Hand-over after the visit to a rental firm that lends small camera drones to film crews and training courses.

They want a ducted quadcopter, a "cinewhoop", for 2.5 inch propellers. It flies slowly through rooms and close to people, with live analog video to the pilot's goggles. Hirers bump it into walls, land it hard and hand it back dusty, often with grass in it. Use is in dry weather only. We expect to build 1,500 a year. It is a middle-priced product: cost counts, but a unit off hire costs them more.

What it must do:
- Fit a 175 mm square storage tray, with the battery lead folded in.
- Weigh no more than 200 g without battery and action camera.
- Run on their 4S packs (16.8 V full, 450 to 650 mAh, up to 80 g) with XT60 connectors.
- Carry a stripped action camera of up to 35 g. It has the standard two-finger foot, 15 mm round, for an M5 bolt.
- With both aboard, give thrust of at least four times the take-off weight.
- Take the pilot cameras they stock: 19 mm wide, M2 hole in each side. Tilt must be adjustable from level to 45 degrees up, with no propeller in the picture.
- Survive landings and bumps of 10 g from any direction.
- Keep the blades off any flat wall or floor that it touches.
- Let a hirer change a propeller in five minutes with one hand tool. Their own bench should change a broken guard in fifteen.

We have routing, milling, turning, sheet-metal work, several kinds of printing, plastic and rubber moulding, casting and electronics assembly in house or nearby. The usual catalogue suppliers cover flight parts.

---

**What it has to lift and survive**

I budget 160 g without battery. Adding up the pieces gives about 166 g, and wiring adds about 8 g, so I work with 174 g. With an 80 g pack and a 35 g camera, take-off mass is 289 g, or 2.84 N. Four times that is 11.4 N, or 2.8 N per rotor.

A 10 g landing puts 0.289 × 98 = 28 N into the structure. The pack alone presses on its seat with 8 N. At full throttle each motor lifts its arm with up to 4.2 N.

**Propellers under the plate**

The usual layout has the motors on top. The arms then stand in the fast air below the blades, and tilting the pilot's camera up turns it toward them. I hang the motors upside down under one plate, with the propellers below. The arms now sit in the slower intake air, and the top is free for battery and cameras. From a level lens the nearest blade is about 80 degrees off the axis, and tilting up moves it further out.

Diagonal motors are 112 mm apart, so neighbours are 79.2 mm apart. The ducts have lips of 39.7 mm radius, which makes the guard 79.2 + 79.4 = 158.6 mm wide. A 125 mm diagonal would also fit the tray, at 168 mm, but it adds plate and guard without adding blade area. At 112 mm the lips would just meet, so they are cut back to leave 1.8 mm between them.

**Motors and thrust**

I buy 1405 outrunners of 4800 KV and drive the propellers directly. At 2.0 mN m per ampere, the 16.9 A peak, measured on a 1404 of the same KV, gives 0.034 N m. One rotor alone makes 4.2 N at 53,000 rpm and 16.5 A. Hover needs 0.71 N each, so about 53,000 × √(0.71/4.2) = 21,800 rpm and between 0.005 and 0.006 N m. The motor's rated torque, an estimate, is 0.020 N m.

Four times 4.2 N is 5.9 times the weight. With all four running and the pack sagging I expect about 3.4 N each, or 4.8 times.

Each motor turns in two shielded 2 × 5 × 2.5 mm ball bearings. The propeller is a push fit on the 1.5 mm shaft, which centres it, and two M2 screws carry the torque. Motor screws are M2 × 5. Through the 3 mm plate they enter the base by 2 mm and stay about 2 mm short of the windings.

**The main plate**

The plate is 3 mm aluminium 7075-T6, routed and anodised. Carbon laminate for both plates would save about 16 g, but we don't machine it and the mass limit holds without it.

The underside is relieved by 1.7 mm between the arms. The 2.2 mm battery strap runs in this pocket and stands only 0.5 mm proud, 1.35 mm above the heat sinks on the control board. Without the pocket it would foul them whenever it slid sideways in its slots.

The pocket also makes the weakest section, 9 mm from the centre line. Two rotors give 2 × 4.2 × 30.6 = 257 N mm there. With a second moment of about 28 mm⁴ and 2.15 mm to the outer fibre, that is 20 MPa, even trebled at a hole far below the yield of about 500 MPa.

Stiffness matters more than strength. I estimate the arms' first mode at about 420 Hz, and hover is near 365 Hz. Throttle above hover passes through that mode, so the control board hangs on silicone grommets. The mode has to be measured; if gyroscope or picture still shakes, the arms must be stiffened.

**A guard that takes the knocks**

Four separate ducts would be cheaper to replace singly, but each would need its own stiff mounting. One moulding ties the rings together with ribs, curved webs and a nose bridge. Polycarbonate suits the bumps, and 1,500 a year carries a mould. Walls are 1.1 to 1.3 mm with at least 0.7 degree of draft, and almost all inside corners have R0.5, because polycarbonate cracks from a notch. The step under the nose bridge's ends still needs its radius. Rings printed from filament would tend to split along their layers.

The lips reach 8 mm beyond the blade tips. The lowest turning parts, the propeller screw heads, are 2 mm above the ducts' feet and 5 mm above the floor. The narrowest bore is 66.8 mm against a 63.5 mm propeller. That leaves 1.65 mm a side, so a propeller drops out downward with the guard in place. The tips run higher up, in the flare, about 2 mm from the wall at the closest.

Seven turned aluminium standoffs, 14 mm long, hang the guard at the height of the blades. If a 28 N side bump spreads evenly, each takes 4 N. Held at both ends, it sees 4 × 7 = 28 N mm on 3.8 mm³, or 7 MPa. One taking it all would see 52 MPa, against a yield of about 270 MPa.

**Cameras and battery on top**

The pilot's camera sits in a bay of the plate between two printed PETG brackets. One M2 screw a side is both pivot and clamp. The plate ends the travel at 7.5 degrees down and 52 degrees up. The lens stays behind the front of the ducts, so a wall meets the guard first.

The action camera's mount has three fingers and is sintered from PA12 powder, which is nearly as strong across its layers as along them. The pack lies crosswise on 3 mm die-cut silicone pads, 1 mm above the 2 mm screw heads. A bought strap holds it.

**Electronics and aerials**

One 33.5 mm board holds the flight controller and four motor controllers. It is turned 45 degrees so that each edge faces an arm and the motor wires run straight. Sawn aluminium heat sinks cover its upper transistors. The video transmitter sits low between the ducts, on a 1.5 mm plate with a window under its heat sink.

The two aerial holders are moulded in TPU, so a knocked aerial bends and comes back. The receiver's 153 mm dipole tucks under the rear lips, within the width of the guard.

**Leads**

Two 14 AWG leads run from the XT60 down through a rear window of the plate to the board, with a 470 µF capacitor at the same pads. Motor wires lie under the arms in sleeves. The camera lead has a loop under the plate that pays out as the camera tilts. The transmitter's leads have spare length, so they can be plugged in with the lower plate let down.

**Assembly and repair**

Pads, warning labels and motors go on the plate first, then mounts, camera, aerial holder and standoffs. The strap and receiver follow, then the board with its soldering, then the propellers. The guard comes next, held at nose and tail. The lower plate with its transmitter closes the middle, held by the four inner guard screws. The dipole is threaded through its holder and the XT60 is soldered on last.

Screws in polycarbonate or the camera's ABS housing have a nylon patch, because adhesive thread lock cracks both plastics. One 1.5 mm key fits the propeller and guard screws.

**Check against the brief**

- Tray of 175 mm: met, 159 mm each way, or 161 mm with the lead not yet folded.
- Mass of 200 g: met at about 174 g, an estimate to be weighed.
- Thrust of four times the weight: to be tested; I expect 4.8. A current limit below 56 A lowers it. Current goes with thrust to the power of 1.5, so a limit below 56 × (4/4.8)^1.5 = 43 A, or 95 times the capacity of a 450 mAh pack, would miss the four times. Then the packs or the weight must change.
- 4S pack and XT60: the plug matches, and the motors, transistors, capacitor and video transmitter are rated for 16.8 V or more. The firm has to give the packs' sizes. Without a limit the peak would be 68 A, above the connector's 60 A rating. Full throttle at 56 A is 124 times the capacity of a 450 mAh pack, so small packs will sag. Both could overheat, so I set the controller to hold the battery current to 60 A, or to the rating of their weakest pack if that is lower. The firm still has to name that rating, and no craft is released before it does. Thrust has to be tested with the limit set. Flight time has to be measured.
- Action camera: met; its standard foot fits, with 0.5 mm of room under the fingers. The M5 bolt and nut are not included and must come with the camera.
- Pilot camera of 19 mm, level to 45 degrees: met with the camera we fit, −7.5 to 52 degrees. A deeper one may meet the plate sooner, so the firm has to list the models it stocks.
- No propeller in the picture: to be tested with the widest lens, which must see less than 80 degrees off its axis. The plate's nose and the duct lips may show in the lower corners when the camera is level.
- 10 g bumps: to be tested. The stresses worked out for the standoffs are low, but the guard, the transmitter's nylon screws and the camera mounts have to prove themselves.
- Blades off flat surfaces: met at rest, 5 mm off a floor and 8 mm off a wall. In a 10 g bump the rings must give less than 2 mm, which has to be worked out. Fingers can still reach in from above and below, so a yellow label on each front bar of the plate says "Blades cut. Motors off first". The bars leave room for 21 × 5.6 mm, which means condensed letters only 2 mm high. A card in the box, still to be written, which the firm has to hand on with each hire, must therefore give hirers the full instruction: motors off before anyone reaches for the craft, pack unplugged before a propeller is touched.
- Propeller change in five minutes: two screws from below, time to be tested.
- Guard change in fifteen minutes: to be tested. It means drawing out the dipole, undoing seven screws and unplugging the transmitter. This is the price of the low transmitter and the tucked-in aerial.
- Dust and grass: to be tested. The bearing shields are the only seals, and a worn motor must be unsoldered.
- Live analog video: fitted, range to be tested. The firm has to name the countries of use, since many allow less than the transmitter's 1.3 W.
- Price: not costed, which has to be done before release.

design.py (build123d, millimetres) builds the pieces and their assembly, and ends with product, the parts list, where each made piece names the folder of its shop programs. Its other words: bodies: what moves as one, the first standing still; joins: how the copies of a body hold; joints: a tree, each at 0 in the pose drawn; holds_by: the pair that keeps a setting, or hand, or load; flexible: thin and springy; stops: copies that meet at the end of a range; cables: drawn only; order: each copy with the way it comes from, and how far; show: about six seconds of the product at work; in_place: wound, tied or threaded where it sits; carries: the load of its use; yearly: how many are made in a year; spec: the ratings, loads, sizes and flows of such a product; drives: what moves each axis; tools: tool points with their payload; balances: it walks, flies, swims or balances. Part 1 of 2:

FILE: design.py
"""2.5 inch ducted pusher quadcopter (cinewhoop), 4S, analog video. The nose points to -y, the craft's left side to +x."""
import math

from build123d import *


# Layout
WHEELBASE = 112
ARM = WHEELBASE / 2 / math.sqrt(2)
CORNERS = [(1, -1), (1, 1), (-1, 1), (-1, -1)]  # front left, rear left, rear right, front right
MOTORS = [(x * ARM, y * ARM) for x, y in CORNERS]
SPIN = [1, -1, 1, -1]  # 1: anticlockwise from above
BLADE_ANGLES = [26, 17, 102, 72]
INNER_POST, NOSE_POST, TAIL_POST = 27.6, (9.6, -67), (0, 59)
INNER_POSTS = [(0, -INNER_POST), (INNER_POST, 0), (0, INNER_POST), (-INNER_POST, 0)]
NOSE_POSTS = [NOSE_POST, (-NOSE_POST[0], NOSE_POST[1])]
POSTS = INNER_POSTS + NOSE_POSTS + [TAIL_POST]

# M2 fasteners: ISO 4762 screws, ISO 10511 nuts
M2, M2_PITCH, M2_CORE, M2_CLEAR = 2, 0.4, 1.6, 2.2
HEAD_D, HEAD_H, KEY, KNURLS = 3.8, 2, 1.5, 18
NUT_AF, NUT_H, NUT_COLLAR = 4, 1.6, 0.6
PRINTED_HOLE, HEAD_ROOM = 2.4, 4.3
GRIP = 0.25  # a TPU holder is this much tighter than what it grips

# Heights: the craft stands on the screw heads under its lower plate
LOWER_T, GUARD_H, PLATE_T = 1.5, 8, 3
POST_D, POST_L, POST_THREAD, POST_CHAMFER = 3.5, 14, 5, 0.15
LOWER_Z = HEAD_H
LOWER_TOP = LOWER_Z + LOWER_T
GUARD_TOP = LOWER_TOP + GUARD_H
UNDER = GUARD_TOP + POST_L
TOP = UNDER + PLATE_T

# Main plate: the left half, as corners (x, y, radius)
BAY_HALF, BAY_BACK = 9.7, -49.3  # bay for a 19 x 19 micro camera; its back edge ends the tilt
LEAD_SLOT, LEAD_SLOT_L, LEAD_SLOT_W = (0, -43.6), 14, 4  # for the camera's lead
PLATE_EDGE = [(BAY_HALF, BAY_BACK, 1.2), (BAY_HALF, -61.5, 1.5), (6.9, -64.5, 1.5), (6.9, -69.8, 1.5), (10.2, -69.8, 2), (34.6, -49, 8), (41, -47.8, 2),
              (49, -39.6, 2), (41, -31.5, 2), (35, -31, 4), (23.2, -18.8, 10), (23.2, -7.5, 10), (30.4, -1.3, 2), (30.4, 1.3, 2), (23.2, 7.5, 10),
              (23.2, 18, 10), (35.3, 31, 4), (41, 31.5, 2), (49, 39.6, 2), (39.6, 49, 2), (30.8, 39.8, 6), (11.8, 34.2, 2.5), (2.2, 61.8, 2.5)]
FRONT_WINDOW = [(15.3, -56.2, 1.3), (30.3, -43.5, 2), (30.3, -34.3, 2), (17.5, -21.3, 4), (11.7, -25, 4), (11.7, -34, 4), (15.3, -39.5, 4)]
REAR_WINDOW = [(13, 19.6, 1.3), (32.5, 36.8, 1.1), (10, 29.3, 1.3)]
TAIL_WINDOW = [(7.9, 31.7, 2.5), (0, 56, 1.8), (-7.9, 31.7, 2.5)]
CENTRE_HOLE, SHAFT_HOLE = 12, 5
SLOT_Y, SLOT_L, SLOT_W = 14.4, 18, 2.6
POCKET_D = 1.7  # the underside is relieved between the arms, which saves weight and takes the strap clear of the board
CENTRE_POCKET = [(15.2, 3.4, 2), (21, 3.4, 2.6), (21, 11, 4), (15, SLOT_Y, 4)]  # one quarter
MOTOR_CIRCLE, WIDE_MOTOR_CIRCLE = 9, 12  # four M2 on a 9 circle, the standard face of 11xx to 14xx motors; the slots also take the 12 circle
BOARD_SQUARE, VIDEO_SQUARE = 25.5, 20  # the standard whoop and mini stack patterns
BOARD_SCREWS = [(x * BOARD_SQUARE / math.sqrt(2), y * BOARD_SQUARE / math.sqrt(2)) for x, y in ((0, -1), (1, 0), (0, 1), (-1, 0))]
VIDEO_SCREWS = [(x * VIDEO_SQUARE / 2, y * VIDEO_SQUARE / 2) for x, y in CORNERS]
MOTOR_SCREWS = [(x + i * MOTOR_CIRCLE / 2, y + j * MOTOR_CIRCLE / 2) for x, y in MOTORS for i, j in ((0, -1), (1, 0), (0, 1), (-1, 0))]

# Lower plate
LOWER_TIP, LOWER_SCALLOP, LOWER_WINDOW = 29.6, 36.5, 21

# Warning labels, on the main plate's bars from the nose to the front motors
LABEL_AT, LABEL_TURN, LABEL_L, LABEL_W, LABEL_T = (26.2, -51.6), 40.4, 21, 5.6, 0.2

# Guard
DUCT_Z, DUCT_BORE, DUCT_WALL, FLARE_R, LIP_R, LIP_T = 3, 66.8, 1.2, 4.2, 39.7, 1.2
DRAFT, LEAST_DRAFT = 1, 0.7
LIP_GAP, WELL_R = 1.8, 38.2
WEB_T, WEB_R, WEB_AT, WEB_FLANGE = 1.3, 27.5, 59.9, 1
INSIDE_R = 0.5  # wherever two walls meet, since polycarbonate cracks from a notch
ROOT_AT, ROOT_W, ROOT_L = 25, 3, 4  # a root fills the thin wedge between web and ring, so many degrees from the web's middle
RECESS_PLAY, RECESS_R = 0.4, 0.3  # round the lower plate, in its recess under the inner bosses
BOSS_W, BOSS_Z, RIB_SPAN, RIB_L = 4.8, 4.6, 7, 18
NOSE_FACE, NOSE_L = -69.6, 47

# Propeller, 63.5 x 39 pitch; T-mount hub: a push fit on the 1.5 shaft, which centres it, and two M2 screws on a 5 circle
PROP_D, BLADES, HUB_D, HUB_H, HUB_BORE, HUB_LEAD_IN, HUB_CIRCLE = 63.5, 3, 9.8, 5, 1.49, 0.3, 5
TAIL_EDGE, ROOT_BLEND = 0.15, 0.8  # radii of the trailing edge, and of the blend into the hub
BLADE = [  # radius, leading edge (y, z), trailing edge (y, z), camber, thickness
    (3, 2.8, 3.3, -3.6, 1.7, 0.1, 2.4), (6.5, 4.2, 3.7, -4.3, 1.2, 0.3, 2), (10, 6, 4.2, -5.3, 0.7, 0.5, 1.4), (15, 6.8, 4.4, -6.2, 0.6, 0.6, 1.1),
    (21, 6.4, 4.3, -6, 1, 0.5, 0.9), (27, 5.3, 3.9, -5.4, 1.7, 0.4, 0.8), (32, 3.4, 3.5, -5, 2.1, 0.2, 0.7)]
AEROFOIL = [(0.03, 0.15, 0.5), (0.12, 0.5, 0.85), (0.3, 0.95, 1), (0.55, 0.95, 0.85), (0.8, 0.55, 0.45)]  # along the chord: shares of it, of the camber and of the thickness

VOLTS, MOTOR_AMPS = 16.8, 16.9  # a full pack, and a motor's peak current
THRUST = 4.2  # newtons, of one rotor alone at 16 V: 53,000 rpm, 16.5 A

# Motor 1405: depths below its mounting face
FOOT_T, FOOT_W, FOOT_SPAN, NECK_D, NECK_END = 2.2, 3.8, 12.6, 8, 3.8
BELL_D, BELL_START, BELL_SEAM, BELL_END, SEAT_D, SEAT = 18.6, 4.7, 11.4, 12.7, 8, 13.5
STATOR_D, STATOR_H, STATOR_START, TEETH, POLES, AIR_GAP, MAGNET_T = 14, 5, 5.3, 9, 12, 0.2, 1.3
TUBE_D, TUBE_END, SHAFT_D, STUD_D, STUD_L = 6.2, 10.6, 2, 1.5, 4.5
BEARING_D, BEARING_W, BEARING_DEPTHS = 5, 2.5, (1.5, 8.1)  # MR52ZZ

# Camera and its brackets
CAMERA_W, CAMERA_TILT, PIVOT_Y, PIVOT_H = 19, 23, -53.2, 3
TILT_RANGE = (-7.5, 52)  # from level
LENS_D, LENS_FRONT, CAMERA_BACK, CAMERA_NOSE, PIVOT_THREAD = 14, 11, 1.6, 4.2, 3.3
LENS_THREAD, LENS_PITCH = 12, 0.5  # M12 lens mount
CAMERA_PLUG = (2.6, 8, 6.6)  # the middle of the plug's body in x and z, and the plug's end in y, from the pivot
LEAD_X, LEAD_D, LEAD_SLEEVE_Y, LEAD_SLEEVE_L = 4.1, 0.6, -35.5, 5  # the lead, and its sleeve under the plate
BRACKET_L, BRACKET_W, BRACKET_H, BRACKET_PITCH, BRACKET_SCREW_X, BRACKET_BOSS, BRACKET_WEB = 16, 5.8, 3.2, 10.2, 3, 5.9, 2.2
BRACKET_SCREWS = [(s * (CAMERA_W / 2 + BRACKET_SCREW_X), PIVOT_Y + k * BRACKET_PITCH / 2) for s in (1, -1) for k in (-1, 1)]

# Action camera mount: the usual three fingers, for an M5 bolt and its nut
MOUNT_Y, MOUNT_H, FINGER_R, FINGER_T, FINGER_GAP, MOUNT_W, MOUNT_BOLT, MOUNT_NUT = -34, 11.3, 5.7, 3, 3.3, 18, 5.3, 8.3
MOUNT_BASE, MOUNT_FRONT, MOUNT_SEAT, MOUNT_EAR = 3.8, -41.6, 2.4, (11, -37.7)
MATE_D, MATE_PLAY = 15, 0.5  # the camera's two fingers, after the GoPro standard, and their room above the floor of the gaps
MOUNT_EARS = [MOUNT_EAR, (-MOUNT_EAR[0], MOUNT_EAR[1])]

# Video antenna and its holder
MAST_Y, MAST_LEAN, MAST_D, MAST_L, TAB_T, TAB_R = 48.5, 17, 5.8, 14.3, 2, 2.7
MAST_STEM, BUSH_D, POST_ROOM = 3.2, 3.2, 3.7  # the antenna's stem, the bush that the tail screw bears on, the hole round the standoff
COAX_D, SLIT_W, SLIT_FLARE = 1.4, 1.1, 20  # the antenna's lead, and the slit on the holder's right side through which it is laid in
CAP_D, CAP_H, CAP_NECK_D, CAP_NECK_H = 16, 12.4, 5.6, 4.2

# Receiver antenna and its holder
DIPOLE_Y, DIPOLE_Z, DIPOLE_L, DIPOLE_D, DIPOLE_MID_D = 76.8, 9.1, 153, 1.3, 2.8
FORK_X, FORK_Y, FORK_W, FORK_T = 12, 75, 3.4, 3.6
EYE_D = DIPOLE_MID_D - GRIP
STEM_ANGLE, STEM_L = 28, 12

# Battery pads and strap
PAD_T = 3
CENTRE_PAD = [(14.3, 8.8, 1), (11.5, 9.3, 1), (8.6, 6.2, 1.5), (6.2, 8.6, 1.5), (9.1, 11.5, 1), (8, SLOT_Y - SLOT_W / 2, 1)]  # one quarter
SIDE_PAD = [(25.2, 3.2, 1), (21.8, 7.3, 6), (21.8, 13.8, 2), (15.3, 13.8, 3), (15.3, 2.4, 1), (20.4, 2.4, 2.2)]  # one half
STRAP_W, STRAP_T, SEAM_X = 15, 2.2, 5.8
STRAP_EYE, LOOP_BAR, LOOP_W, LOOP_WIRE = (-19.9, 18.5), (-23.3, 25.4), 18.2, 1.4
STRAP_Y = SLOT_Y + (SLOT_W - STRAP_T) / 2  # the slack strap bows out against the slots' far sides
STRAP_LEG = [(-STRAP_Y, 0.2), (-15, 2.4), (-16.3, 5.5), (-18.2, 9.5), (-19.2, 14), (-19.7, 17)]
STRAP_ARCH = [(STRAP_Y, 0.2), (15, 2.4), (16, 5.5), (16.2, 9), (14, 12.8), (10, 16), (5, 19), (0, 21.2), (-10, 23.4), (-18, 24.1), (-23, 23.3), (-28, 21.3), (-34, 19.4)]
STRAP_FLAP = [(-32, 19.9), (-36, 19.3), (-39.5, 20.2), (-41.7, 23), (-40, 27), (-35, 29.5), (-30, 29.7), (-24, 28.3), (-18, 26.7), (-10, 25.2), (0, 23), (5, 20.8), (10, 18), (14.5, 15), (17.8, 12.7)]

# Control board, in its own axes; it hangs turned, so that each edge faces an arm
BOARD_W, BOARD_T, BOARD_R, BOARD_HOLE, BOARD_TURN = 33.5, 1.6, 3, 3, 225
GROMMET_D, GROMMET_ABOVE, GROMMET_BELOW = 4.4, 4.7, 3.7
BOARD_TOP = UNDER - GROMMET_ABOVE
BOARD_Z = BOARD_TOP - BOARD_T
PHASE_OUT, PHASE_ROW, PHASE_HOLE = 15.6, (1.55, 5.1, 8.65), 1.2
EDGES = [((0, 1), (-1, 0)), ((-1, 0), (0, 1)), ((0, -1), (1, 0)), ((1, 0), (0, -1))]  # for each motor: the way out to its edge, and the way along it
PHASE_PADS = [[(o[0] * PHASE_OUT + a[0] * t, o[1] * PHASE_OUT + a[1] * t) for t in PHASE_ROW] for o, a in EDGES]
BATTERY_PADS, BATTERY_LAND, BATTERY_HOLE = [(-17.5, -9.3), (-17.5, -3.3)], 3.9, 3  # plus, minus; each hole takes a 14 AWG lead from above and a capacitor's leg from below
BATTERY_TAB = (-20, -12, -0.8)  # how far the pads' tab stands out, and its two sides
USB_MOUTH, USB_TURN = (-7.4, -19.9), 15  # the USB-C socket is turned toward the tail, so that a straight plug (12.35 x 6.5) passes the rear right motor
SIGNAL_PITCH = 1.4
FET_OUT, FET_W, FET_T = 12.5, 3.3, 0.85  # transistors in copper-clip LFPAK33 packages, one behind each motor pad
SINK_L, SINK_W, SINK_H, SINK_BASE, SINK_GAP = 10.4, 3.2, 2, 0.8, 1.2
CAMERA_PADS = [(5.6 + k * SIGNAL_PITCH, 15.5) for k in range(3)]  # 5 V, ground, video
VIDEO_PADS = [(2.2 + k * SIGNAL_PITCH, 13.3) for k in range(4)]  # control, video, ground, battery
RADIO_PADS = [(13.3, 2.2 + k * SIGNAL_PITCH) for k in range(4)]  # 5 V, ground, transmit, receive

# Video transmitter, receiver, capacitor and battery plug
VIDEO_W, VIDEO_T, SPACER_L, VIDEO_SOCKET_Y, MMCX = 25, 1, 7, -11.5, (-4.5, 17, 1)
MMCX_D = 3.5
VIDEO_Z = LOWER_TOP + SPACER_L
STRUT, STRUT_ANGLE, STRUT_W = (-8.1, 38), -19, 4.9
RADIO_W, RADIO_L, RADIO_T, RADIO_AT = 10, 14, 2.8, (2.6, 1.1)
TIE_W, TIE_T = 2.5, 0.8
CAN_D, CAN_L, CAN_AT, CAN_LEAD, CAN_PITCH = 10, 16, (7.4, 24, 17.5), 0.6, 5
TAPE_W, TAPE_L = 4, 8
PLUG_AT, PLUG_BEARING, PLUG_LEAN, PLUG_ROLL = (48.4, 77.1, 59.2), 58, 48, -67
PLUG_W, PLUG_T, PLUG_BODY, PLUG_L, PLUG_PINS = 15.6, 8.2, 13.3, 22.5, 7.2  # XT60, male
PLUG_TONGUE, PLUG_TONGUE_R, PLUG_PANEL = 1.5, 5, (11.5, 2.8)
WIRE_D, SLEEVE_FROM, SLEEVE_L, SLEEVE_WALL = 1.4, 26, 11, 0.3
MOTOR_SLEEVE_L, MOTOR_SLEEVE_DIP = 11.5, 8

UP = (Align.CENTER, Align.CENTER, Align.MIN)
DOWN = (Align.CENTER, Align.CENTER, Align.MAX)


def rounded(corners):
    """A face with a radius at each corner (x, y, radius)."""
    turn = sum(a[0] * b[1] - a[1] * b[0] for a, b in zip(corners, corners[1:] + corners[:1]))
    corners = corners if turn > 0 else corners[::-1]
    with BuildSketch(mode=Mode.PRIVATE) as shape:
        Polygon(*[c[:2] for c in corners], align=None)
        for x, y, radius in corners:
            if radius:
                fillet(shape.vertices().sort_by_distance((x, y))[0], radius)
    return shape.sketch


def flipped(corners, x=1, y=1):
    return [(c[0] * x, c[1] * y, c[2]) for c in corners[::-1]]


def hull(a, ra, b, rb):
    """Two circles and the tangents between them."""
    along, lean = math.atan2(b[1] - a[1], b[0] - a[0]), math.acos((ra - rb) / math.dist(a, b))
    on = lambda c, r, t: (c[0] + r * math.cos(along + t), c[1] + r * math.sin(along + t))
    with BuildSketch(mode=Mode.PRIVATE) as shape:
        with BuildLine():
            ThreePointArc(on(a, ra, lean), on(a, ra, math.pi), on(a, ra, -lean))
            Line(on(a, ra, -lean), on(b, rb, -lean))
            ThreePointArc(on(b, rb, -lean), on(b, rb, 0), on(b, rb, lean))
            Line(on(b, rb, lean), on(a, ra, lean))
        make_face()
    return shape.sketch


def band(points, thickness):
    """A strip of even thickness along a curve through the points."""
    middle = Edge.make_spline([Vector(p) for p in points])
    steps = [k / (3 * len(points)) for k in range(3 * len(points) + 1)]
    left, right = ([middle @ t + (middle % t).cross(Vector(0, 0, side * thickness / 2)) for t in steps] for side in (1, -1))
    return Face(Wire([Edge.make_spline(left), Edge.make_line(left[-1], right[-1]), Edge.make_spline(right[::-1]), Edge.make_line(right[0], left[0])]))


def inside_corners(part):
    """The edges at which two faces meet in a notch."""
    sides = {}
    for face in part.faces():
        for edge in face.edges():
            sides.setdefault(edge, []).append((face.normal_at(edge @ 0.5), edge % 0.5))
    return [edge for edge, ((first, along), *others) in sides.items() for second, _ in others if first.cross(second).dot(along) < -0.05]


def plate_pocket():
    half = flipped(CENTRE_POCKET, y=-1) + CENTRE_POCKET
    return rounded(half + flipped(half, x=-1))


def make_main_plate():
    with BuildPart() as plate:
        with BuildSketch():
            add(rounded(PLATE_EDGE + flipped(PLATE_EDGE, x=-1)))
            for window in (FRONT_WINDOW, flipped(FRONT_WINDOW, x=-1), REAR_WINDOW, flipped(REAR_WINDOW, x=-1), TAIL_WINDOW):
                add(rounded(window), mode=Mode.SUBTRACT)
            with Locations((0, SLOT_Y), (0, -SLOT_Y)):
                SlotOverall(SLOT_L, SLOT_W, mode=Mode.SUBTRACT)
            with Locations(LEAD_SLOT):
                SlotOverall(LEAD_SLOT_L, LEAD_SLOT_W, mode=Mode.SUBTRACT)
            with Locations(MOTORS):
                with PolarLocations((MOTOR_CIRCLE + WIDE_MOTOR_CIRCLE) / 4, 4):
                    SlotCenterToCenter((WIDE_MOTOR_CIRCLE - MOTOR_CIRCLE) / 2, M2_CLEAR, mode=Mode.SUBTRACT)
            Circle(CENTRE_HOLE / 2, mode=Mode.SUBTRACT)
        extrude(amount=PLATE_T)
        extrude(plate_pocket(), POCKET_D, mode=Mode.SUBTRACT)
        with Locations(MOTORS):
            Hole(SHAFT_HOLE / 2)
        with Locations(POSTS + BOARD_SCREWS + VIDEO_SCREWS + BRACKET_SCREWS + MOUNT_EARS):
            Hole(M2_CLEAR / 2)
    return plate.part


def make_lower_plate():  # carries the video transmitter
    with BuildPart() as plate:
        with BuildSketch() as outline:
            Rectangle(2 * LOWER_TIP, 2 * LOWER_TIP)
            with Locations(MOTORS):
                Circle(LOWER_SCALLOP, mode=Mode.SUBTRACT)
            fillet(outline.vertices(), 2)
            RectangleRounded(LOWER_WINDOW, LOWER_WINDOW, 3, rotation=45, mode=Mode.SUBTRACT)
        extrude(amount=LOWER_T)
        with Locations(INNER_POSTS + VIDEO_SCREWS):
            Hole(M2_CLEAR / 2)
    return plate.part


THROAT = GUARD_TOP - FLARE_R
WAIST = DUCT_BORE / 2 + math.tan(math.radians(DRAFT)) * (THROAT - DUCT_Z)
LEAN = math.tan(math.radians(LEAST_DRAFT)) * (GUARD_TOP - DUCT_Z)  # the draft of a wall of full height


def duct():
    """One flared ring."""
    foot, under, nose = (DUCT_BORE / 2 + DUCT_WALL, DUCT_Z), GUARD_TOP - LIP_T, LIP_T / 2
    with BuildPart(mode=Mode.PRIVATE) as ring:
        with BuildSketch(Plane.XZ):
            with BuildLine():
                Polyline(foot, (DUCT_BORE / 2, DUCT_Z), (WAIST, THROAT))
                RadiusArc((WAIST, THROAT), (WAIST + FLARE_R, GUARD_TOP), FLARE_R)
                Polyline((WAIST + FLARE_R, GUARD_TOP), (LIP_R, GUARD_TOP), (LIP_R, under + nose))
                RadiusArc((LIP_R, under + nose), (LIP_R - nose, under), nose)
                FilletPolyline((LIP_R - nose, under), (WAIST + DUCT_WALL + 0.2, under), foot, radius=FLARE_R - LIP_T)
            make_face()
        revolve(axis=Axis.Z)
    return ring.part


def duct_room():
    """The room inside a ring, out to the middle of its wall."""
    middle, crest = WAIST + DUCT_WALL / 2, (WAIST + FLARE_R + 0.2, GUARD_TOP - LIP_T / 2)
    with BuildPart(mode=Mode.PRIVATE) as room:
        with BuildSketch(Plane.XZ):
            with BuildLine():
                RadiusArc((middle, THROAT), crest, FLARE_R - LIP_T / 2)
                Polyline(crest, (crest[0], GUARD_TOP + 1), (0, GUARD_TOP + 1), (0, 0), (middle, 0), (middle, THROAT))
            make_face()
        revolve(axis=Axis.Z)
    return room.part


def rib(length, width, floor=DUCT_Z):
    """A drafted block that hangs from the guard's top."""
    with BuildPart(mode=Mode.PRIVATE) as block:
        with BuildSketch():
            Rectangle(length, width)
        extrude(amount=GUARD_TOP - floor, taper=LEAST_DRAFT)
        mirror(about=Plane.XY.offset(GUARD_TOP / 2), mode=Mode.REPLACE)
    return block.part


def web():
    """The curved wall that closes the notch between two rings, with its top flange and its two roots."""
    centre = WEB_AT + WEB_R
    sweep_angle = math.degrees(math.atan2(ARM, centre - ARM))
    with BuildPart(mode=Mode.PRIVATE) as wall:
        with BuildSketch(Plane(origin=(centre, 0, 0), x_dir=(-1, 0, 0), z_dir=(0, 1, 0)).rotated((0, 0, -sweep_angle))):
            Polygon((WEB_R + LEAN, DUCT_Z), (WEB_R + WEB_T - LEAN, DUCT_Z), (WEB_R + WEB_T, GUARD_TOP), (WEB_R - WEB_FLANGE, GUARD_TOP),
                    (WEB_R - WEB_FLANGE, GUARD_TOP - LIP_T), (WEB_R, GUARD_TOP - LIP_T), align=None)
        revolve(axis=Axis((centre, 0, 0), (0, 0, 1)), revolution_arc=2 * sweep_angle)
        with Locations((centre, 0)):
            with PolarLocations(WEB_R + (WEB_T + ROOT_W) / 2, 2, 180 - ROOT_AT, 2 * ROOT_AT, endpoint=True):
                add(rib(ROOT_W, ROOT_L))
    return wall.part


def recess():
    """The room under the inner bosses that locates the lower plate."""
    with BuildPart(mode=Mode.PRIVATE) as room:
        with BuildSketch(Plane.XY.offset(LOWER_Z)):
            Rectangle(2 * (LOWER_TIP + RECESS_PLAY), 2 * (LOWER_TIP + RECESS_PLAY))
            with Locations(MOTORS):
                Circle(LOWER_SCALLOP - RECESS_PLAY, mode=Mode.SUBTRACT)
        extrude(amount=LOWER_T)
        fillet(room.edges().group_by(Axis.Z)[-1], RECESS_R)
    return room.part


def make_guard():
    top = Plane.XY.offset(GUARD_TOP)
    with BuildPart(mode=Mode.PRIVATE) as links:  # all that joins the rings
        for angle in (0, 90, 180):  # left, tail, right
            add(web(), rotation=(0, 0, angle))
        with Locations((0, NOSE_FACE + WEB_T / 2)):  # nose bridge with its two bosses
            add(rib(NOSE_L, WEB_T, BOSS_Z))
        with Locations([(x, NOSE_FACE + (BOSS_W + 0.2) / 2) for x, y in NOSE_POSTS]):
            add(rib(BOSS_W, BOSS_W + 0.2, BOSS_Z))
        with Locations((*TAIL_POST, GUARD_TOP)):
            Cone(BOSS_W / 2 + 0.2 - LEAN, BOSS_W / 2 + 0.2, GUARD_TOP - DUCT_Z, align=DOWN, rotation=(0, 0, -90))
        for at, size in ((0, (RIB_SPAN - WEB_T, BOSS_W)), (WEB_T / 2 - RIB_SPAN / 2, (WEB_T, RIB_L)), (RIB_SPAN / 2 - WEB_T / 2, (WEB_T, RIB_L))):
            with PolarLocations(INNER_POST + at, 4):  # inner bosses, each between two ribs
                add(rib(*size))
        with BuildSketch(top):  # decks over the ribs and behind the nose bridge
            with PolarLocations(INNER_POST, 4):
                Rectangle(RIB_SPAN - WEB_T, RIB_L - 1)
            with Locations((0, NOSE_FACE + WEB_T / 2 + 1.5)):
                Rectangle(NOSE_L - 1, 3)
        extrude(amount=-LIP_T)
        with Locations(MOTORS):
            add(duct_room(), mode=Mode.SUBTRACT)
    with BuildPart() as guard:
        with Locations(MOTORS):
            add(duct())
        with BuildSketch(top):  # the lips stop short of each other and of the well in the middle
            Circle(INNER_POST - RIB_SPAN / 2 + WEB_T / 2)
            with Locations(MOTORS):
                Circle(WELL_R, mode=Mode.SUBTRACT)
            Rectangle(4 * ARM, LIP_GAP)
            Rectangle(LIP_GAP, 4 * ARM)
        extrude(amount=-2 * LIP_T, mode=Mode.SUBTRACT)
        add(links.part)
        fillet([edge for edge in inside_corners(guard.part) if abs((edge @ 0.5).Z - BOSS_Z) > 0.01], INSIDE_R)  # all but the step under the bridge's ends
        add(recess(), mode=Mode.SUBTRACT)
        with BuildSketch(top):
            with Locations(POSTS):
                Circle(M2_CLEAR / 2)
        extrude(amount=-GUARD_TOP, taper=-LEAST_DRAFT, mode=Mode.SUBTRACT)
    return guard.part


def make_standoff():
    with BuildPart() as post:
        Cylinder(POST_D / 2, POST_L, align=UP)
        chamfer(post.edges().filter_by(GeomType.CIRCLE), POST_CHAMFER)
        Hole(M2_CORE / 2)
        with Locations((0, 0, 0), (0, 0, POST_L - POST_THREAD)):
            Cylinder(M2 / 2, POST_THREAD, align=UP, mode=Mode.SUBTRACT)
    return post.part


def mean_line(row):
    """From the leading to the trailing edge."""
    x, lead_y, lead_z, trail_y, trail_z, camber, _ = row
    lead, trail = Vector(x, lead_y, lead_z), Vector(x, trail_y, trail_z)
    return [lead, *(lead + (trail - lead) * along + Vector(0, 0, camber * rise) for along, rise, _ in AEROFOIL), trail]


def blade_section(row):
    """A round nose, the greatest thickness at 30% of the chord, and a fine trailing edge."""
    lead, *middle, trail = mean_line(row)
    up, tail = Vector(1, 0, 0).cross((lead - trail).normalized()), trail + Vector(0, TAIL_EDGE, 0)
    halves = [TAIL_EDGE * along + share * (row[-1] / 2 - TAIL_EDGE * along) for along, _, share in AEROFOIL]
    back, face = ([*(at + up * side * half for at, half in zip(middle, halves)), tail + up * side * TAIL_EDGE] for side in (1, -1))
    stations = [math.sqrt(along) for along, _, _ in AEROFOIL] + [1]
    skin = Edge.make_spline([*back[::-1], lead, *face], parameters=[*(1 - s for s in stations[::-1]), 1, *(1 + s for s in stations)])
    round_off = Edge.make_spline([face[-1], back[-1]], tangents=[(skin % end) * 4 * TAIL_EDGE for end in (1, 0)], parameters=[0, 1], scale=False)
    return Face(Wire([skin, round_off]))


def make_propeller_ccw():
    with BuildPart(mode=Mode.PRIVATE) as blade:
        loft([blade_section(row) for row in BLADE])
        Cylinder(PROP_D / 2, 4 * HUB_H, rotation=(0, 0, 180), mode=Mode.INTERSECT)
    with BuildPart() as prop:
        Cone(HUB_D / 2, HUB_D / 2 - math.tan(math.radians(LEAST_DRAFT)) * HUB_H, HUB_H, align=UP, rotation=(0, 0, 180))
        with PolarLocations(0, BLADES):
            add(blade.part)
        fillet(prop.faces().filter_by(GeomType.CONE).edges().filter_by(GeomType.BSPLINE), ROOT_BLEND)
        with Locations((0, 0, HUB_H)):
            CounterSinkHole(HUB_BORE / 2, HUB_BORE / 2 + HUB_LEAD_IN, counter_sink_angle=60)
        with BuildSketch():
            with PolarLocations(HUB_CIRCLE / 2, 2):
                Circle(M2_CLEAR / 2)
        extrude(amount=HUB_H, taper=-LEAST_DRAFT, mode=Mode.SUBTRACT)
    return prop.part


def make_propeller_cw():
    ccw = make_propeller_ccw()
    with BuildPart() as prop:
        mirror(ccw, about=Plane.XZ)
    return prop.part


# The motor, about its mounting face; it hangs toward -z
def make_motor_base():
    with BuildPart() as base:
        with BuildSketch():
            SlotOverall(FOOT_SPAN, FOOT_W)
            SlotOverall(FOOT_SPAN, FOOT_W, rotation=90)
        extrude(amount=-FOOT_T)
        Cylinder(NECK_D / 2, NECK_END, align=DOWN)
        Cylinder(TUBE_D / 2, TUBE_END, align=DOWN)
        Hole(BEARING_D / 2 - 0.4)
        Cylinder(BEARING_D / 2, BEARING_DEPTHS[0] + BEARING_W, align=DOWN, mode=Mode.SUBTRACT)
        with Locations((0, 0, -BEARING_DEPTHS[1])):
            Cylinder(BEARING_D / 2, BEARING_W, align=DOWN, mode=Mode.SUBTRACT)
        with PolarLocations(MOTOR_CIRCLE / 2, 4):
            Cylinder(M2 / 2, FOOT_T + 0.4, align=DOWN, mode=Mode.SUBTRACT)
    return base.part


def make_stator_core():
    with BuildPart() as core:
        with BuildSketch(Plane.XY.offset(-STATOR_START)):
            Circle(STATOR_D / 2)
            Circle(STATOR_D / 2 - 0.6, mode=Mode.SUBTRACT)
            with PolarLocations(STATOR_D / 2, TEETH, 180 / TEETH):
                Rectangle(2, 1.1, mode=Mode.SUBTRACT)
            with PolarLocations(5.1, TEETH):
                Rectangle(3, 1.2)
            Circle(TUBE_D / 2 + 0.8)
            Circle(TUBE_D / 2, mode=Mode.SUBTRACT)
        extrude(amount=-STATOR_H)
    return core.part


def make_windings():
    middle = -STATOR_START - STATOR_H / 2
    with BuildPart(mode=Mode.PRIVATE) as coil:
        with BuildSketch(Plane.YZ.offset(4.1)):
            with Locations((0, middle)):
                RectangleRounded(2.8, STATOR_H + 2.4, 1.2)
                Rectangle(1.2, STATOR_H, mode=Mode.SUBTRACT)
        extrude(amount=2.1)
    with BuildPart() as windings:
        with PolarLocations(0, TEETH):
            add(coil.part)
        with Locations((0, 0, 0.6 - STATOR_START)):  # the links from coil to coil
            Cylinder(4.6, 0.4)
            Cylinder(4, 0.4, mode=Mode.SUBTRACT)
    return windings.part


def make_bearing_outer():
    with BuildPart() as ring:
        Cylinder(BEARING_D / 2, BEARING_W, align=DOWN)
        Hole(1.55)
    return ring.part


def make_bearing_inner():
    with BuildPart() as ring:
        Cylinder(1.5, BEARING_W, align=DOWN)
        Hole(SHAFT_D / 2)
    return ring.part


def make_motor_shaft():  # with the clip that retains the bell
    with BuildPart() as shaft:
        with Locations((0, 0, -0.3)):
            Cylinder(SHAFT_D / 2, SEAT - 0.3, align=DOWN)
        with Locations((0, 0, -SEAT)):
            Cylinder(STUD_D / 2, STUD_L, align=DOWN)
        chamfer(shaft.edges().group_by(Axis.Z)[0], 0.2)
        with Locations((0, 0, -BEARING_DEPTHS[0])):
            Cylinder(1.5, 0.4, align=UP)
    return shaft.part


def make_bell_cap():
    with BuildPart() as cap:
        with BuildSketch(Plane.XZ):
            Polygon((SHAFT_D / 2, -SEAT), (SEAT_D / 2, -SEAT), (SEAT_D / 2, -BELL_END), (BELL_D / 2 - 0.3, -BELL_END), (BELL_D / 2, 0.3 - BELL_END),
                    (BELL_D / 2, -BELL_SEAM - 0.15), (BELL_D / 2 - 0.15, -BELL_SEAM), (STATOR_D / 2, -BELL_SEAM), (STATOR_D / 2 - 0.4, 0.9 - BELL_END),
                    (3.8, 0.9 - BELL_END), (3.8, -TUBE_END - 0.4), (1.5, -TUBE_END - 0.4), (1.5, -TUBE_END), (SHAFT_D / 2, -TUBE_END), align=None)
        revolve(axis=Axis.Z)
        with BuildSketch(Plane.XY.offset(-SEAT)):  # air windows
            with PolarLocations(5.9, 6, 30):
                RectangleRounded(3, 3.6, 1)
        extrude(amount=3, mode=Mode.SUBTRACT)
        with PolarLocations(HUB_CIRCLE / 2, 2):
            Hole(M2 / 2, 2 * SEAT)
    return cap.part


def make_flux_ring():
    with BuildPart() as ring:
        with Locations((0, 0, -BELL_START)):
            Cylinder(BELL_D / 2, BELL_SEAM - BELL_START, align=DOWN)
        chamfer(ring.edges().filter_by(GeomType.CIRCLE), 0.15)
        Hole(STATOR_D / 2 + AIR_GAP + MAGNET_T, 2 * SEAT)
    return ring.part


def make_magnets():  # twelve arcs on their bed of glue
    inside = STATOR_D / 2 + AIR_GAP
    with BuildPart() as magnets:
        with BuildSketch(Plane.XY.offset(-BELL_START - 0.3)):
            Circle(inside + MAGNET_T)
            Circle(inside, mode=Mode.SUBTRACT)
            with PolarLocations(inside, POLES):
                Rectangle(2 * MAGNET_T - 0.4, 0.6, mode=Mode.SUBTRACT)
        extrude(amount=-STATOR_H - 0.6)
    return magnets.part


# The camera, about its pivot, looking along -y
def make_camera_housing():
    with BuildPart() as housing:
        with BuildSketch(Plane.XZ.offset(0.8)):
            RectangleRounded(CAMERA_W, CAMERA_W, 0.8)
        extrude(amount=-0.8 - CAMERA_BACK)
        with BuildSketch(Plane.XZ.offset(0.8)):
            RectangleRounded(CAMERA_W, CAMERA_W, 0.8)
        with BuildSketch(Plane.XZ.offset(CAMERA_NOSE)):
            RectangleRounded(13.2, 13.2, 6.3)
        loft()
        Cylinder(2.4, CAMERA_W, rotation=(0, 90, 0))  # bosses for the pivot screws
        split(bisect_by=Plane.XZ.offset(-CAMERA_BACK))
        Cylinder(LENS_THREAD / 2, CAMERA_W, rotation=(90, 0, 0), mode=Mode.SUBTRACT)
        with Locations((CAMERA_W / 2, 0, 0), (-CAMERA_W / 2, 0, 0)):
            Cylinder(M2 / 2, 2 * PIVOT_THREAD, rotation=(0, 90, 0), mode=Mode.SUBTRACT)
    return housing.part


def make_camera_lens():
    with BuildPart() as lens:
        with BuildSketch():
            Polygon((0, 0), (LENS_THREAD / 2, 0), (LENS_THREAD / 2, -7.2), (LENS_D / 2, -7.2), (LENS_D / 2, 0.9 - LENS_FRONT), (4.5, -LENS_FRONT), (4.5, 1 - LENS_FRONT), (0, 1 - LENS_FRONT), align=None)
        revolve(axis=Axis.Y)
        with BuildSketch(Plane.XZ.offset(CAMERA_NOSE)):  # knurled lock ring
            Circle(6.9)
            with PolarLocations(6.9, 36):
                Rectangle(0.6, 0.5, mode=Mode.SUBTRACT)
        extrude(amount=1.7)
    return lens.part


def make_camera_glass():
    with BuildPart() as glass:
        with BuildSketch():
            with BuildLine():
                Polyline((0, -LENS_FRONT - 0.5), (0, 1 - LENS_FRONT), (4.5, 1 - LENS_FRONT), (4.5, 0.2 - LENS_FRONT))
                TangentArc((0, -LENS_FRONT - 0.5), (4.5, 0.2 - LENS_FRONT), tangent=(1, 0))
            make_face()
        revolve(axis=Axis.Y)
        for radius in (0.9, 1.9):  # the rims of the inner lenses
            with BuildSketch(Plane.XZ.offset(LENS_FRONT + 0.1)):
                Circle(radius + 0.1)
                Circle(radius - 0.1, mode=Mode.SUBTRACT)
            extrude(amount=1, mode=Mode.SUBTRACT)
    return glass.part


def make_camera_board():
    with BuildPart() as board:
        with BuildSketch(Plane.XZ.offset(-CAMERA_BACK)):
            RectangleRounded(CAMERA_W - 0.2, CAMERA_W - 0.2, 0.8)
        extrude(amount=-1.2)
        with Locations((0, CAMERA_BACK + 1.5, 0)):  # image processor
            Box(8, 0.6, 8)
        with Locations((0, CAMERA_BACK - 0.3, 0)):  # sensor
            Box(7, 0.6, 6)
    return board.part


def make_camera_plug():
    x, y, z = CAMERA_PLUG
    with BuildPart() as plug:
        with BuildSketch(Plane.XZ.offset(-CAMERA_BACK - 1.2)):
            with Locations((x, z)):
                Rectangle(12.4, 3.6)
        extrude(amount=-3.8)
        with BuildSketch(Plane.XZ.offset(-y)):
            with Locations((LEAD_X, z)):
                Rectangle(8.4, 2.8)
        extrude(amount=2)
    return plug.part


def make_camera_bracket():  # its inner face on x = 0, its foot on z = 0
    with BuildPart() as bracket:
        with BuildSketch():
            add(rounded([(0, -BRACKET_L / 2, 0), (BRACKET_W, -BRACKET_L / 2, 2), (BRACKET_W, BRACKET_L / 2, 2), (0, BRACKET_L / 2, 0)]))
        extrude(amount=BRACKET_H)
        with BuildSketch(Plane.YZ):
            Polygon((-BRACKET_L / 2, BRACKET_H), (BRACKET_L / 2, BRACKET_H), (1, PIVOT_H + BRACKET_BOSS / 2 - 0.2), (-1, PIVOT_H + BRACKET_BOSS / 2 - 0.2), align=None)
        extrude(amount=1)
        with BuildSketch(Plane.YZ):
            with Locations((0, PIVOT_H)):
                Circle(BRACKET_BOSS / 2)
        extrude(amount=BRACKET_W + 0.4)
        with Locations(Plane.YZ.offset(BRACKET_W + 0.4)):
            with Locations((0, PIVOT_H)):
                CounterBoreHole(PRINTED_HOLE / 2, HEAD_D / 2 + 0.15, BRACKET_W + 0.4 - BRACKET_WEB)
        with Locations([(BRACKET_SCREW_X, k * BRACKET_PITCH / 2) for k in (1, -1)]):
            Hole(PRINTED_HOLE / 2)
    return bracket.part


def make_action_mount():
    with BuildPart() as mount:
        with BuildSketch():
            add(rounded([(MOUNT_W / 2, MOUNT_FRONT, 1.5), (MOUNT_W / 2, MOUNT_Y + 3.2, 0), (2.6, -INNER_POST + 3.2, 2), (-2.6, -INNER_POST + 3.2, 2),
                         (-MOUNT_W / 2, MOUNT_Y + 3.2, 0), (-MOUNT_W / 2, MOUNT_FRONT, 1.5)]))
            with Locations((0, MOUNT_EAR[1])):
                SlotCenterToCenter(2 * MOUNT_EAR[0], 5.2)
            with Locations((LEAD_X, MOUNT_FRONT)):  # way for the camera's lead
                Rectangle(5, 4, mode=Mode.SUBTRACT)
        extrude(amount=MOUNT_BASE)
        for start, thick in ((-MOUNT_W / 2, MOUNT_W / 2 - FINGER_T / 2 - FINGER_GAP), (-FINGER_T / 2, FINGER_T), (FINGER_T / 2 + FINGER_GAP, MOUNT_W / 2 - FINGER_T / 2 - FINGER_GAP)):
            with BuildSketch(Plane.YZ.offset(start)):
                with BuildLine():
                    head = CenterArc((MOUNT_Y, MOUNT_H), FINGER_R, -25, 205)
                    Polyline(head @ 1, (MOUNT_Y - FINGER_R, MOUNT_BASE), (MOUNT_Y + 3.2, MOUNT_BASE), head @ 0)
                make_face()
            extrude(amount=thick)
        with Locations([(s * (FINGER_T + FINGER_GAP) / 2, MOUNT_Y, MOUNT_H) for s in (1, -1)]):
            Cylinder(MATE_D / 2 + MATE_PLAY, FINGER_GAP, rotation=(0, 90, 0), mode=Mode.SUBTRACT)
        with Locations(Plane.YZ.offset(MOUNT_W / 2)):
            with Locations((MOUNT_Y, MOUNT_H)):
                Hole(MOUNT_BOLT / 2)
        with BuildSketch(Plane.YZ.offset(MOUNT_W / 2)):
            with Locations((MOUNT_Y, MOUNT_H)):
                RegularPolygon(MOUNT_NUT / 2, 6, major_radius=False, rotation=30)
        extrude(amount=-2.4, mode=Mode.SUBTRACT)
        with Locations(MOUNT_EARS + INNER_POSTS[:1]):
            Hole(PRINTED_HOLE / 2)
        with Locations((0, -INNER_POST, MOUNT_SEAT)):  # room for the standoff's screw and its driver
            Cylinder(HEAD_ROOM / 2, 2 * MOUNT_H, align=UP, mode=Mode.SUBTRACT)
    return mount.part


MAST = Plane(origin=(0, MAST_Y, 0), x_dir=(-1, 0, 0), z_dir=(0, math.sin(math.radians(MAST_LEAN)), math.cos(math.radians(MAST_LEAN))))  # its x points to the slit


def make_mast_holder(drilled=True):  # the plate's top on z = 0; it hooks through the tail window and round the plate's tip
    lug = (0, MAST_Y - 1.7), 2.65
    with BuildPart() as holder:
        with BuildSketch(MAST.offset(0.7)):  # collar
            Circle(MAST_D / 2 + 1.4)
        extrude(amount=3.2, taper=28)
        split(bisect_by=Plane.XY.offset(TAB_T / 2))
        with BuildSketch():
            add(hull((0, MAST_Y + 0.6), 4.6, TAIL_POST, TAB_R + 0.2))
        extrude(amount=TAB_T)
        with BuildSketch():
            add(hull(*lug, (0, MAST_Y + 1.4), 1.7))
        extrude(amount=-PLATE_T)
        with BuildSketch(Plane.XY.offset(-PLATE_T)):
            add(hull(*lug, TAIL_POST, TAB_R))
        extrude(amount=-TAB_T)
        with BuildSketch(MAST.offset(1.1)):
            Circle(MAST_D / 2)
        extrude(amount=MAST_L - 1.1)
        add(mast_bore(), mode=Mode.SUBTRACT)
        with BuildSketch(MAST):
            root, mouth = (SLIT_W / 2 + math.tan(math.radians(SLIT_FLARE)) * (out - MAST_STEM / 2) for out in (0, MAST_D))
            Polygon((0, root), (0, -root), (MAST_D, -mouth), (MAST_D, mouth), align=None)
        extrude(amount=MAST_L + 1, both=True, mode=Mode.SUBTRACT)
        if drilled:
            with Locations(TAIL_POST):
                Hole(BUSH_D / 2)
                Cylinder(POST_ROOM / 2, PLATE_T + TAB_T, align=DOWN, mode=Mode.SUBTRACT)
    return holder.part


def mast_bore(beyond=1):
    """It narrows downward from a lead-in; at its middle the stem springs the slit sleeve open by GRIP, and is held with about 8 N."""
    slope, length, lead_in = math.tan(math.radians(LEAST_DRAFT)), MAST_L + PLATE_T + TAB_T + 1.5, 0.3
    middle = (MAST_STEM - GRIP) / 2
    mouth = middle + slope * (MAST_L / 2 - lead_in)
    with BuildPart(mode=Mode.PRIVATE) as bore:
        with BuildSketch(Plane(origin=MAST.origin, x_dir=MAST.x_dir, z_dir=-MAST.y_dir)):
            Polygon((0, MAST_L - length), (middle - slope * (length - MAST_L / 2), MAST_L - length), (mouth, MAST_L - lead_in), (mouth + 2 * lead_in, MAST_L + lead_in),
                    (mouth + 2 * lead_in, MAST_L + beyond), (0, MAST_L + beyond), align=None)
        revolve(axis=Axis(MAST.origin, MAST.z_dir))
    return bore.part


def make_bush():
    with BuildPart() as bush:
        Cylinder(BUSH_D / 2, TAB_T, align=UP)
        Hole(M2_CLEAR / 2)
    return bush.part


def make_antenna_cap():  # along z from the holder's mouth
    with BuildPart() as cap:
        with Locations((0, 0, CAP_NECK_H)):
            Cylinder(CAP_D / 2, CAP_H, align=UP)
        fillet(cap.edges().filter_by(GeomType.CIRCLE), 1.5)
        with Locations((0, 0, CAP_NECK_H + 2.2), (0, 0, CAP_NECK_H + 3.3)):  # the seams of its lid
            Torus(CAP_D / 2, 0.2, mode=Mode.SUBTRACT)
        Cylinder(CAP_NECK_D / 2, CAP_NECK_H, align=UP)
        with Locations((0, 0, CAP_NECK_H + 1)):
            Cylinder(CAP_D / 2 - 1.2, CAP_H - 2, align=UP, mode=Mode.SUBTRACT)
        Cylinder(MAST_STEM / 2, CAP_NECK_H + 1, align=UP, mode=Mode.SUBTRACT)
    return cap.part


def make_antenna_element():  # the radiator on its stiff coaxial stem
    with BuildPart() as element:
        with Locations((0, 0, CAP_NECK_H + 1)):
            Cylinder(CAP_D / 2 - 2, CAP_H - 3, align=UP)
            with Locations((0, 0, 0.8)):
                Cylinder(CAP_D / 2 - 2.3, CAP_H - 4.6, align=UP, mode=Mode.SUBTRACT)
            Cylinder(MAST_STEM / 2, CAP_NECK_H + 1 + MAST_L, align=DOWN)
            Cylinder(MAST_STEM / 2, CAP_H - 3, align=UP)
    return element.part


def make_dipole_holder():  # the guard's top on z = 0
    y, z = DIPOLE_Y, DIPOLE_Z - GUARD_TOP
    with BuildPart(mode=Mode.PRIVATE) as clip:
        with BuildSketch(Plane.YZ):
            Polygon((FORK_Y - 2.8, FORK_T), (FORK_Y - 3, 0), (y - 2.6, z), (y - 2.2, z - 2.4), (y + 2.2, z - 2.4), (y + 2.7, 0), (FORK_Y + 0.4, FORK_T), align=None)
            with Locations((y, z)):  # a closed eye, which stretches over the dipole's tip
                Circle(EYE_D / 2, mode=Mode.SUBTRACT)
        extrude(amount=FORK_W, both=True)
        with BuildSketch():
            with Locations((0, y)):
                Rectangle(FORK_W, 20)
        extrude(amount=10, both=True, taper=DRAFT, mode=Mode.INTERSECT)
    with BuildPart() as holder:
        with BuildSketch():
            with Locations(TAIL_POST):
                Circle(POST_D / 2 + 1.4)
        extrude(amount=FORK_T, taper=DRAFT)
        for side in (1, -1):
            extrude(hull((side * 1.2, TAIL_POST[1] + 1.2), FORK_W / 2 - 0.2, (side * FORK_X, FORK_Y - 1.7), FORK_W / 2 - 0.1), FORK_T, dir=(0, 0, 1), taper=DRAFT)
        with Locations((FORK_X, 0), (-FORK_X, 0)):
            add(clip.part)
        with BuildSketch():
            with Locations(TAIL_POST):
                Circle((POST_D - GRIP) / 2)
        extrude(amount=FORK_T, taper=-LEAST_DRAFT, mode=Mode.SUBTRACT)
    return holder.part


def make_dipole():
    with BuildPart() as dipole:
        Cylinder(DIPOLE_D / 2, DIPOLE_L - 2, rotation=(0, 90, 0))
        Cylinder(DIPOLE_MID_D / 2, 2 * FORK_X + 10, rotation=(0, 90, 0))
        with BuildSketch():
            with Locations([(s * (DIPOLE_L / 2 - 5.5), 0) for s in (1, -1)]):
                SlotOverall(11, 2.6)
            split(bisect_by=Plane.XZ)
        revolve(axis=Axis.X)
        with Locations([(s * (DIPOLE_L / 2 - along), 0, 0) for s in (1, -1) for along in (3, 6)]):  # the waists of the shrunk end caps
            Torus(1.6, 0.5, rotation=(0, 90, 0), mode=Mode.SUBTRACT)
        Cylinder(2.2, 8, rotation=(0, 90, 0))
        Cylinder(1.6, STEM_L, rotation=(90 - STEM_ANGLE, 0, 0), align=UP)
    return dipole.part


CENTRE_PAD_HALF = flipped(CENTRE_PAD, y=-1) + CENTRE_PAD
CENTRE_PAD_EDGE, SIDE_PAD_EDGE = CENTRE_PAD_HALF + flipped(CENTRE_PAD_HALF, x=-1), SIDE_PAD + flipped(SIDE_PAD, y=-1)


def make_centre_pad():
    with BuildPart() as pad:
        with BuildSketch():
            add(rounded(CENTRE_PAD_EDGE))
            Circle(CENTRE_HOLE / 2, mode=Mode.SUBTRACT)
        extrude(amount=PAD_T)
    return pad.part


def make_side_pad():
    with BuildPart() as pad:
        with BuildSketch():
            add(rounded(SIDE_PAD_EDGE))
        extrude(amount=PAD_T)
    return pad.part

def make_warning_label():
    with BuildPart() as label:
        with BuildSketch():
            RectangleRounded(LABEL_L, LABEL_W, 1)
        extrude(amount=LABEL_T)
    return label.part


def make_strap():  # the plate's top on z = 0
    with BuildPart() as strap:
        with BuildSketch(Plane.YZ):
            floor, outside = PLATE_T - POCKET_D, STRAP_Y + STRAP_T / 2  # down one slot, along the plate's pocket and up the other
            add(rounded([(outside, 0.4, 0), (-outside, 0.4, 0), (-outside, -floor - STRAP_T, STRAP_T), (outside, -floor - STRAP_T, STRAP_T)]))
            Rectangle(2 * STRAP_Y - STRAP_T, 2 * floor, mode=Mode.SUBTRACT)
            for points in (STRAP_LEG, STRAP_ARCH + STRAP_FLAP[1:5]):
                add(band(points, STRAP_T))
            add(band(STRAP_FLAP[3:], STRAP_T - 0.1))
            with Locations(STRAP_EYE):
                Circle(2.6)
                Circle(LOOP_WIRE / 2 + 0.15, mode=Mode.SUBTRACT)
        extrude(amount=STRAP_W / 2, both=True)
        for side in (1, -1):  # the two stitched seams
            with BuildSketch(Plane.YZ.offset(side * SEAM_X)):
                path = Edge.make_spline([Vector(p) for p in STRAP_FLAP[1:]])
                with Locations([Location(path @ (k / 30) + (path % (k / 30)).cross(Vector(0, 0, -STRAP_T / 2)), (0, 0, math.degrees(math.atan2((path % (k / 30)).Y, (path % (k / 30)).X)))) for k in range(1, 30)]):
                    Rectangle(1.6, 0.8)
            extrude(amount=0.25, both=True, mode=Mode.SUBTRACT)
    return strap.part


def make_strap_loop():
    eye, bar = Vector(0, *STRAP_EYE), Vector(0, *LOOP_BAR)
    plane = Plane(origin=(eye + bar) / 2, x_dir=(1, 0, 0), z_dir=Vector(1, 0, 0).cross(bar - eye))
    with BuildPart() as loop:
        with BuildSketch(plane, mode=Mode.PRIVATE) as ring:
            RectangleRounded(LOOP_W, (bar - eye).length, 2.6)
        path = ring.sketch.wire()
        with BuildSketch(Plane(origin=path @ 0, z_dir=path % 0)):
            Circle(LOOP_WIRE / 2)
        sweep(path=path)
    return loop.part


def make_control_board():
    with BuildPart() as board:
        with BuildSketch():
            half, (out, low, high) = BOARD_W / 2, BATTERY_TAB
            left, right = (Vector(USB_MOUTH) + Vector(x, 0.2).rotate(Axis.Z, -USB_TURN) for x in (-7.5, 5.6))  # the edge under the socket's mouth
            add(rounded([(left.X, left.Y, BOARD_R), (right.X, right.Y, 1), (-0.5, -half, 1), (half, -half, BOARD_R), (half, half, BOARD_R), (-half, half, BOARD_R),
                         (-half, high + 1.5, 1), (out, high, 1), (out, low, 1)]))
        extrude(amount=BOARD_T)
        with GridLocations(BOARD_SQUARE, BOARD_SQUARE, 2, 2):
            Hole(BOARD_HOLE / 2)
        with Locations(BATTERY_PADS):
            Hole(BATTERY_HOLE / 2)
        with Locations(sum(PHASE_PADS, [])):
            Hole(PHASE_HOLE / 2)
    return board.part


def make_transistor():
    with BuildPart() as package:
        Box(FET_W, FET_W, FET_T, align=UP)
    return package.part


SINK_SECTION = [(-SINK_W / 2, 0), (SINK_W / 2, 0), (SINK_W / 2, SINK_H), (SINK_GAP / 2, SINK_H), (SINK_GAP / 2, SINK_BASE),
                (-SINK_GAP / 2, SINK_BASE), (-SINK_GAP / 2, SINK_H), (-SINK_W / 2, SINK_H)]


def make_heat_sink():  # along x, over the three upper transistors of one bridge
    with BuildPart() as sink:
        with BuildSketch(Plane.YZ):
            Polygon(*SINK_SECTION, align=None)
        extrude(amount=SINK_L / 2, both=True)
    return sink.part


def make_grommet():  # the board's underside on z = 0
    with BuildPart() as grommet:
        with Locations((0, 0, -GROMMET_BELOW)):
            Cylinder(GROMMET_D / 2, GROMMET_BELOW, align=UP)
        with Locations((0, 0, BOARD_T)):
            Cylinder(GROMMET_D / 2, GROMMET_ABOVE, align=UP)
        chamfer(grommet.edges().group_by(Axis.Z)[0], 0.4)
        Cylinder(BOARD_HOLE / 2, BOARD_T, align=UP)
        Hole(M2 / 2 + 0.05)
    return grommet.part


def on_board(at, z):
    """A place on the control board, in the craft's axes."""
    return Vector(*at, z).rotate(Axis.Z, BOARD_TURN)


def over_bridge(edge, along, z):
    (ox, oy), (ax, ay) = edge
    return Location(on_board((ox * FET_OUT + ax * along, oy * FET_OUT + ay * along), z), (0, 0, BOARD_TURN + math.degrees(math.atan2(ay, ax))))


def make_can_tape():  # holds the capacitor clear of the propeller, and is a tenth as stiff as the board's grommets
    with BuildPart() as tape:
        with Locations((0, CAN_L / 2, UNDER - CAN_AT[2])):
            Box(TAPE_W, TAPE_L, UNDER - CAN_AT[2] - CAN_D / 2 + 0.6, align=DOWN)
        Cylinder(CAN_D / 2, 3 * CAN_L, rotation=(90, 0, 0), mode=Mode.SUBTRACT)
    return tape.part


def make_capacitor():  # the middle of its rubber end is the origin; its legs are bent up into the battery pads' holes
    with BuildPart() as can:
        with BuildSketch(Plane.XZ):
            Circle(CAN_D / 2)
        extrude(amount=-CAN_L)
        fillet(can.edges().filter_by(GeomType.CIRCLE), 0.7)
        with Locations((0, 2.2, 0)):
            Torus(CAN_D / 2 + 0.2, 0.6, rotation=(90, 0, 0), mode=Mode.SUBTRACT)
        for pad, x in zip(BATTERY_PADS, (-CAN_PITCH / 2, CAN_PITCH / 2)):
            end = on_board(pad, BOARD_TOP) + Vector(0, (BATTERY_HOLE - CAN_LEAD) / 2 - 0.05, 0) - Vector(CAN_AT)
            with BuildLine() as leg:
                FilletPolyline((x, 0.5, 0), (x, -1.5, 0), (end.X, end.Y, 0), end, radius=0.9)
            with BuildSketch(Plane(origin=(x, 0.5, 0), z_dir=(0, -1, 0))):
                Circle(CAN_LEAD / 2)
            sweep(path=leg.line)
    return can.part


def make_video_board():
    with BuildPart() as board:
        with BuildSketch():
            RectangleRounded(VIDEO_W, VIDEO_W, (VIDEO_W - VIDEO_SQUARE) / 2)
        extrude(amount=VIDEO_T)
        with Locations(VIDEO_SCREWS):
            Hole(M2_CLEAR / 2)
        x, y, z = MMCX
        with Locations((x, VIDEO_W / 2 - 2, 0)):  # MMCX socket, let into the edge, with the antenna's plug in it
            Box(MMCX_D + 0.3, 4, 2 * (VIDEO_T + z), align=UP)
        with Locations((x, (y + VIDEO_W / 2) / 2, VIDEO_T + z)):
            Cylinder(MMCX_D / 2, y - VIDEO_W / 2, rotation=(90, 0, 0))
    return board.part


def make_video_shield():  # screening can and heat sink under the board
    with BuildPart() as shield:
        with BuildSketch():
            Rectangle(VIDEO_W - 2, 14)
            Rectangle(14, VIDEO_W - 2)
        extrude(amount=-5)
        with Locations((0, 0, -5)):
            with GridLocations(2.4, 1, 5, 1):
                Box(1.2, VIDEO_W, 2.5, align=UP, mode=Mode.SUBTRACT)
    return shield.part


def make_video_plug():
    with BuildPart() as plug:
        with Locations((0, VIDEO_SOCKET_Y + 2.25, VIDEO_T)):
            Box(8, 4.5, 2.9, align=UP)
    return plug.part


def make_spacer():
    with BuildPart() as spacer:
        with BuildSketch():
            RegularPolygon(NUT_AF / 2, 6, major_radius=False)
        extrude(amount=SPACER_L)
        Hole(M2 / 2)
    return spacer.part


def make_receiver():  # a small board in heat-shrink; the plate's underside on z = 0, the strut along y
    with BuildPart() as receiver:
        with Locations(RADIO_AT):
            Box(RADIO_W, RADIO_L, RADIO_T, align=DOWN)
        fillet(receiver.edges().filter_by(Axis.Y), 0.6)
    return receiver.part


def make_cable_tie():  # round the tail strut and the receiver
    near, far = -STRUT_W / 2, RADIO_AT[0] + RADIO_W / 2
    with BuildPart() as tie:
        with BuildSketch(Plane.XZ):
            add(rounded([(near - TIE_T, PLATE_T + TIE_T, TIE_T), (near - TIE_T, -RADIO_T - TIE_T, TIE_T), (far + TIE_T, -RADIO_T - TIE_T, TIE_T), (far + TIE_T, 0.5, TIE_T), (-near + 0.3, PLATE_T + TIE_T, TIE_T)]))
            Polygon((near, PLATE_T), (near, -RADIO_T), (far, -RADIO_T), (far, 0), (-near, PLATE_T), align=None, mode=Mode.SUBTRACT)
        extrude(amount=TIE_W / 2, both=True)
        with Locations((far - 1.2, 0, 0.2)):  # its head stands in the tail window
            Box(3.6, 4, 3, align=UP)
    return tie.part


def plug_outline(grow):
    w, t = PLUG_W / 2 + grow, PLUG_T / 2 + grow
    return rounded([(-w, -t, 0.6), (w - 2.6, -t, 0.6), (w, 2.6 - t, 0.6), (w, t - 2.6, 0.6), (w - 2.6, t, 0.6), (-w, t, 0.6)])


def plug_tongue():
    """Where the body's rim dips into the sheath."""
    with BuildPart(mode=Mode.PRIVATE) as tongue:
        with BuildSketch(Plane.XZ):
            with Locations((-1, PLUG_TONGUE_R - PLUG_TONGUE - PLUG_BODY)):
                Circle(PLUG_TONGUE_R)
        extrude(amount=PLUG_T / 2 + 0.5, both=True)
        split(bisect_by=Plane.XY.offset(-PLUG_BODY), keep=Keep.BOTTOM)
    return tongue.part


def make_plug_body():  # its mouth on z = 0
    with BuildPart() as body:
        with BuildSketch():
            add(plug_outline(0))
        extrude(amount=-PLUG_BODY)
        with BuildSketch(Plane.XY.offset(-PLUG_BODY)):
            add(plug_outline(0.5))
        extrude(amount=1.1)
        add(plug_tongue())
        with Locations([(-1, s * PLUG_T / 2, 3.2 - PLUG_BODY) for s in (1, -1)]):  # sunk panels
            Box(PLUG_PANEL[0], 0.5, PLUG_PANEL[1], mode=Mode.SUBTRACT)
        with BuildSketch():
            add(plug_outline(-0.8))
        extrude(amount=-7.8, mode=Mode.SUBTRACT)
        with GridLocations(PLUG_PINS, 1, 2, 1):
            Hole(1.75)
    return body.part


def make_plug_pin():
    with BuildPart() as pin:
        with Locations((0, 0, -0.8)):
            Cylinder(1.75, PLUG_BODY + 3, align=DOWN)
        fillet(pin.edges().group_by(Axis.Z)[-1], 0.9)
        Box(0.4, 4, 11, mode=Mode.SUBTRACT)
        Box(4, 0.4, 11, mode=Mode.SUBTRACT)
    return pin.part


def make_plug_sheath():
    with BuildPart() as sheath:
        with BuildSketch(Plane.XY.offset(-PLUG_BODY)):
            add(plug_outline(-0.1))
        extrude(amount=PLUG_BODY - PLUG_L)
        chamfer(sheath.edges().group_by(Axis.Z)[0], 0.4)
        add(plug_tongue(), mode=Mode.SUBTRACT)
        with Locations([(-1, s * (PLUG_T / 2 - 0.1), 2 + 1.9 * k - PLUG_L) for s in (1, -1) for k in range(3)]):  # grip ribs
            Box(9, 0.6, 0.9)
        with GridLocations(PLUG_PINS, 1, 2, 1):
            Hole(1.75, 2 * PLUG_L)
    return sheath.part
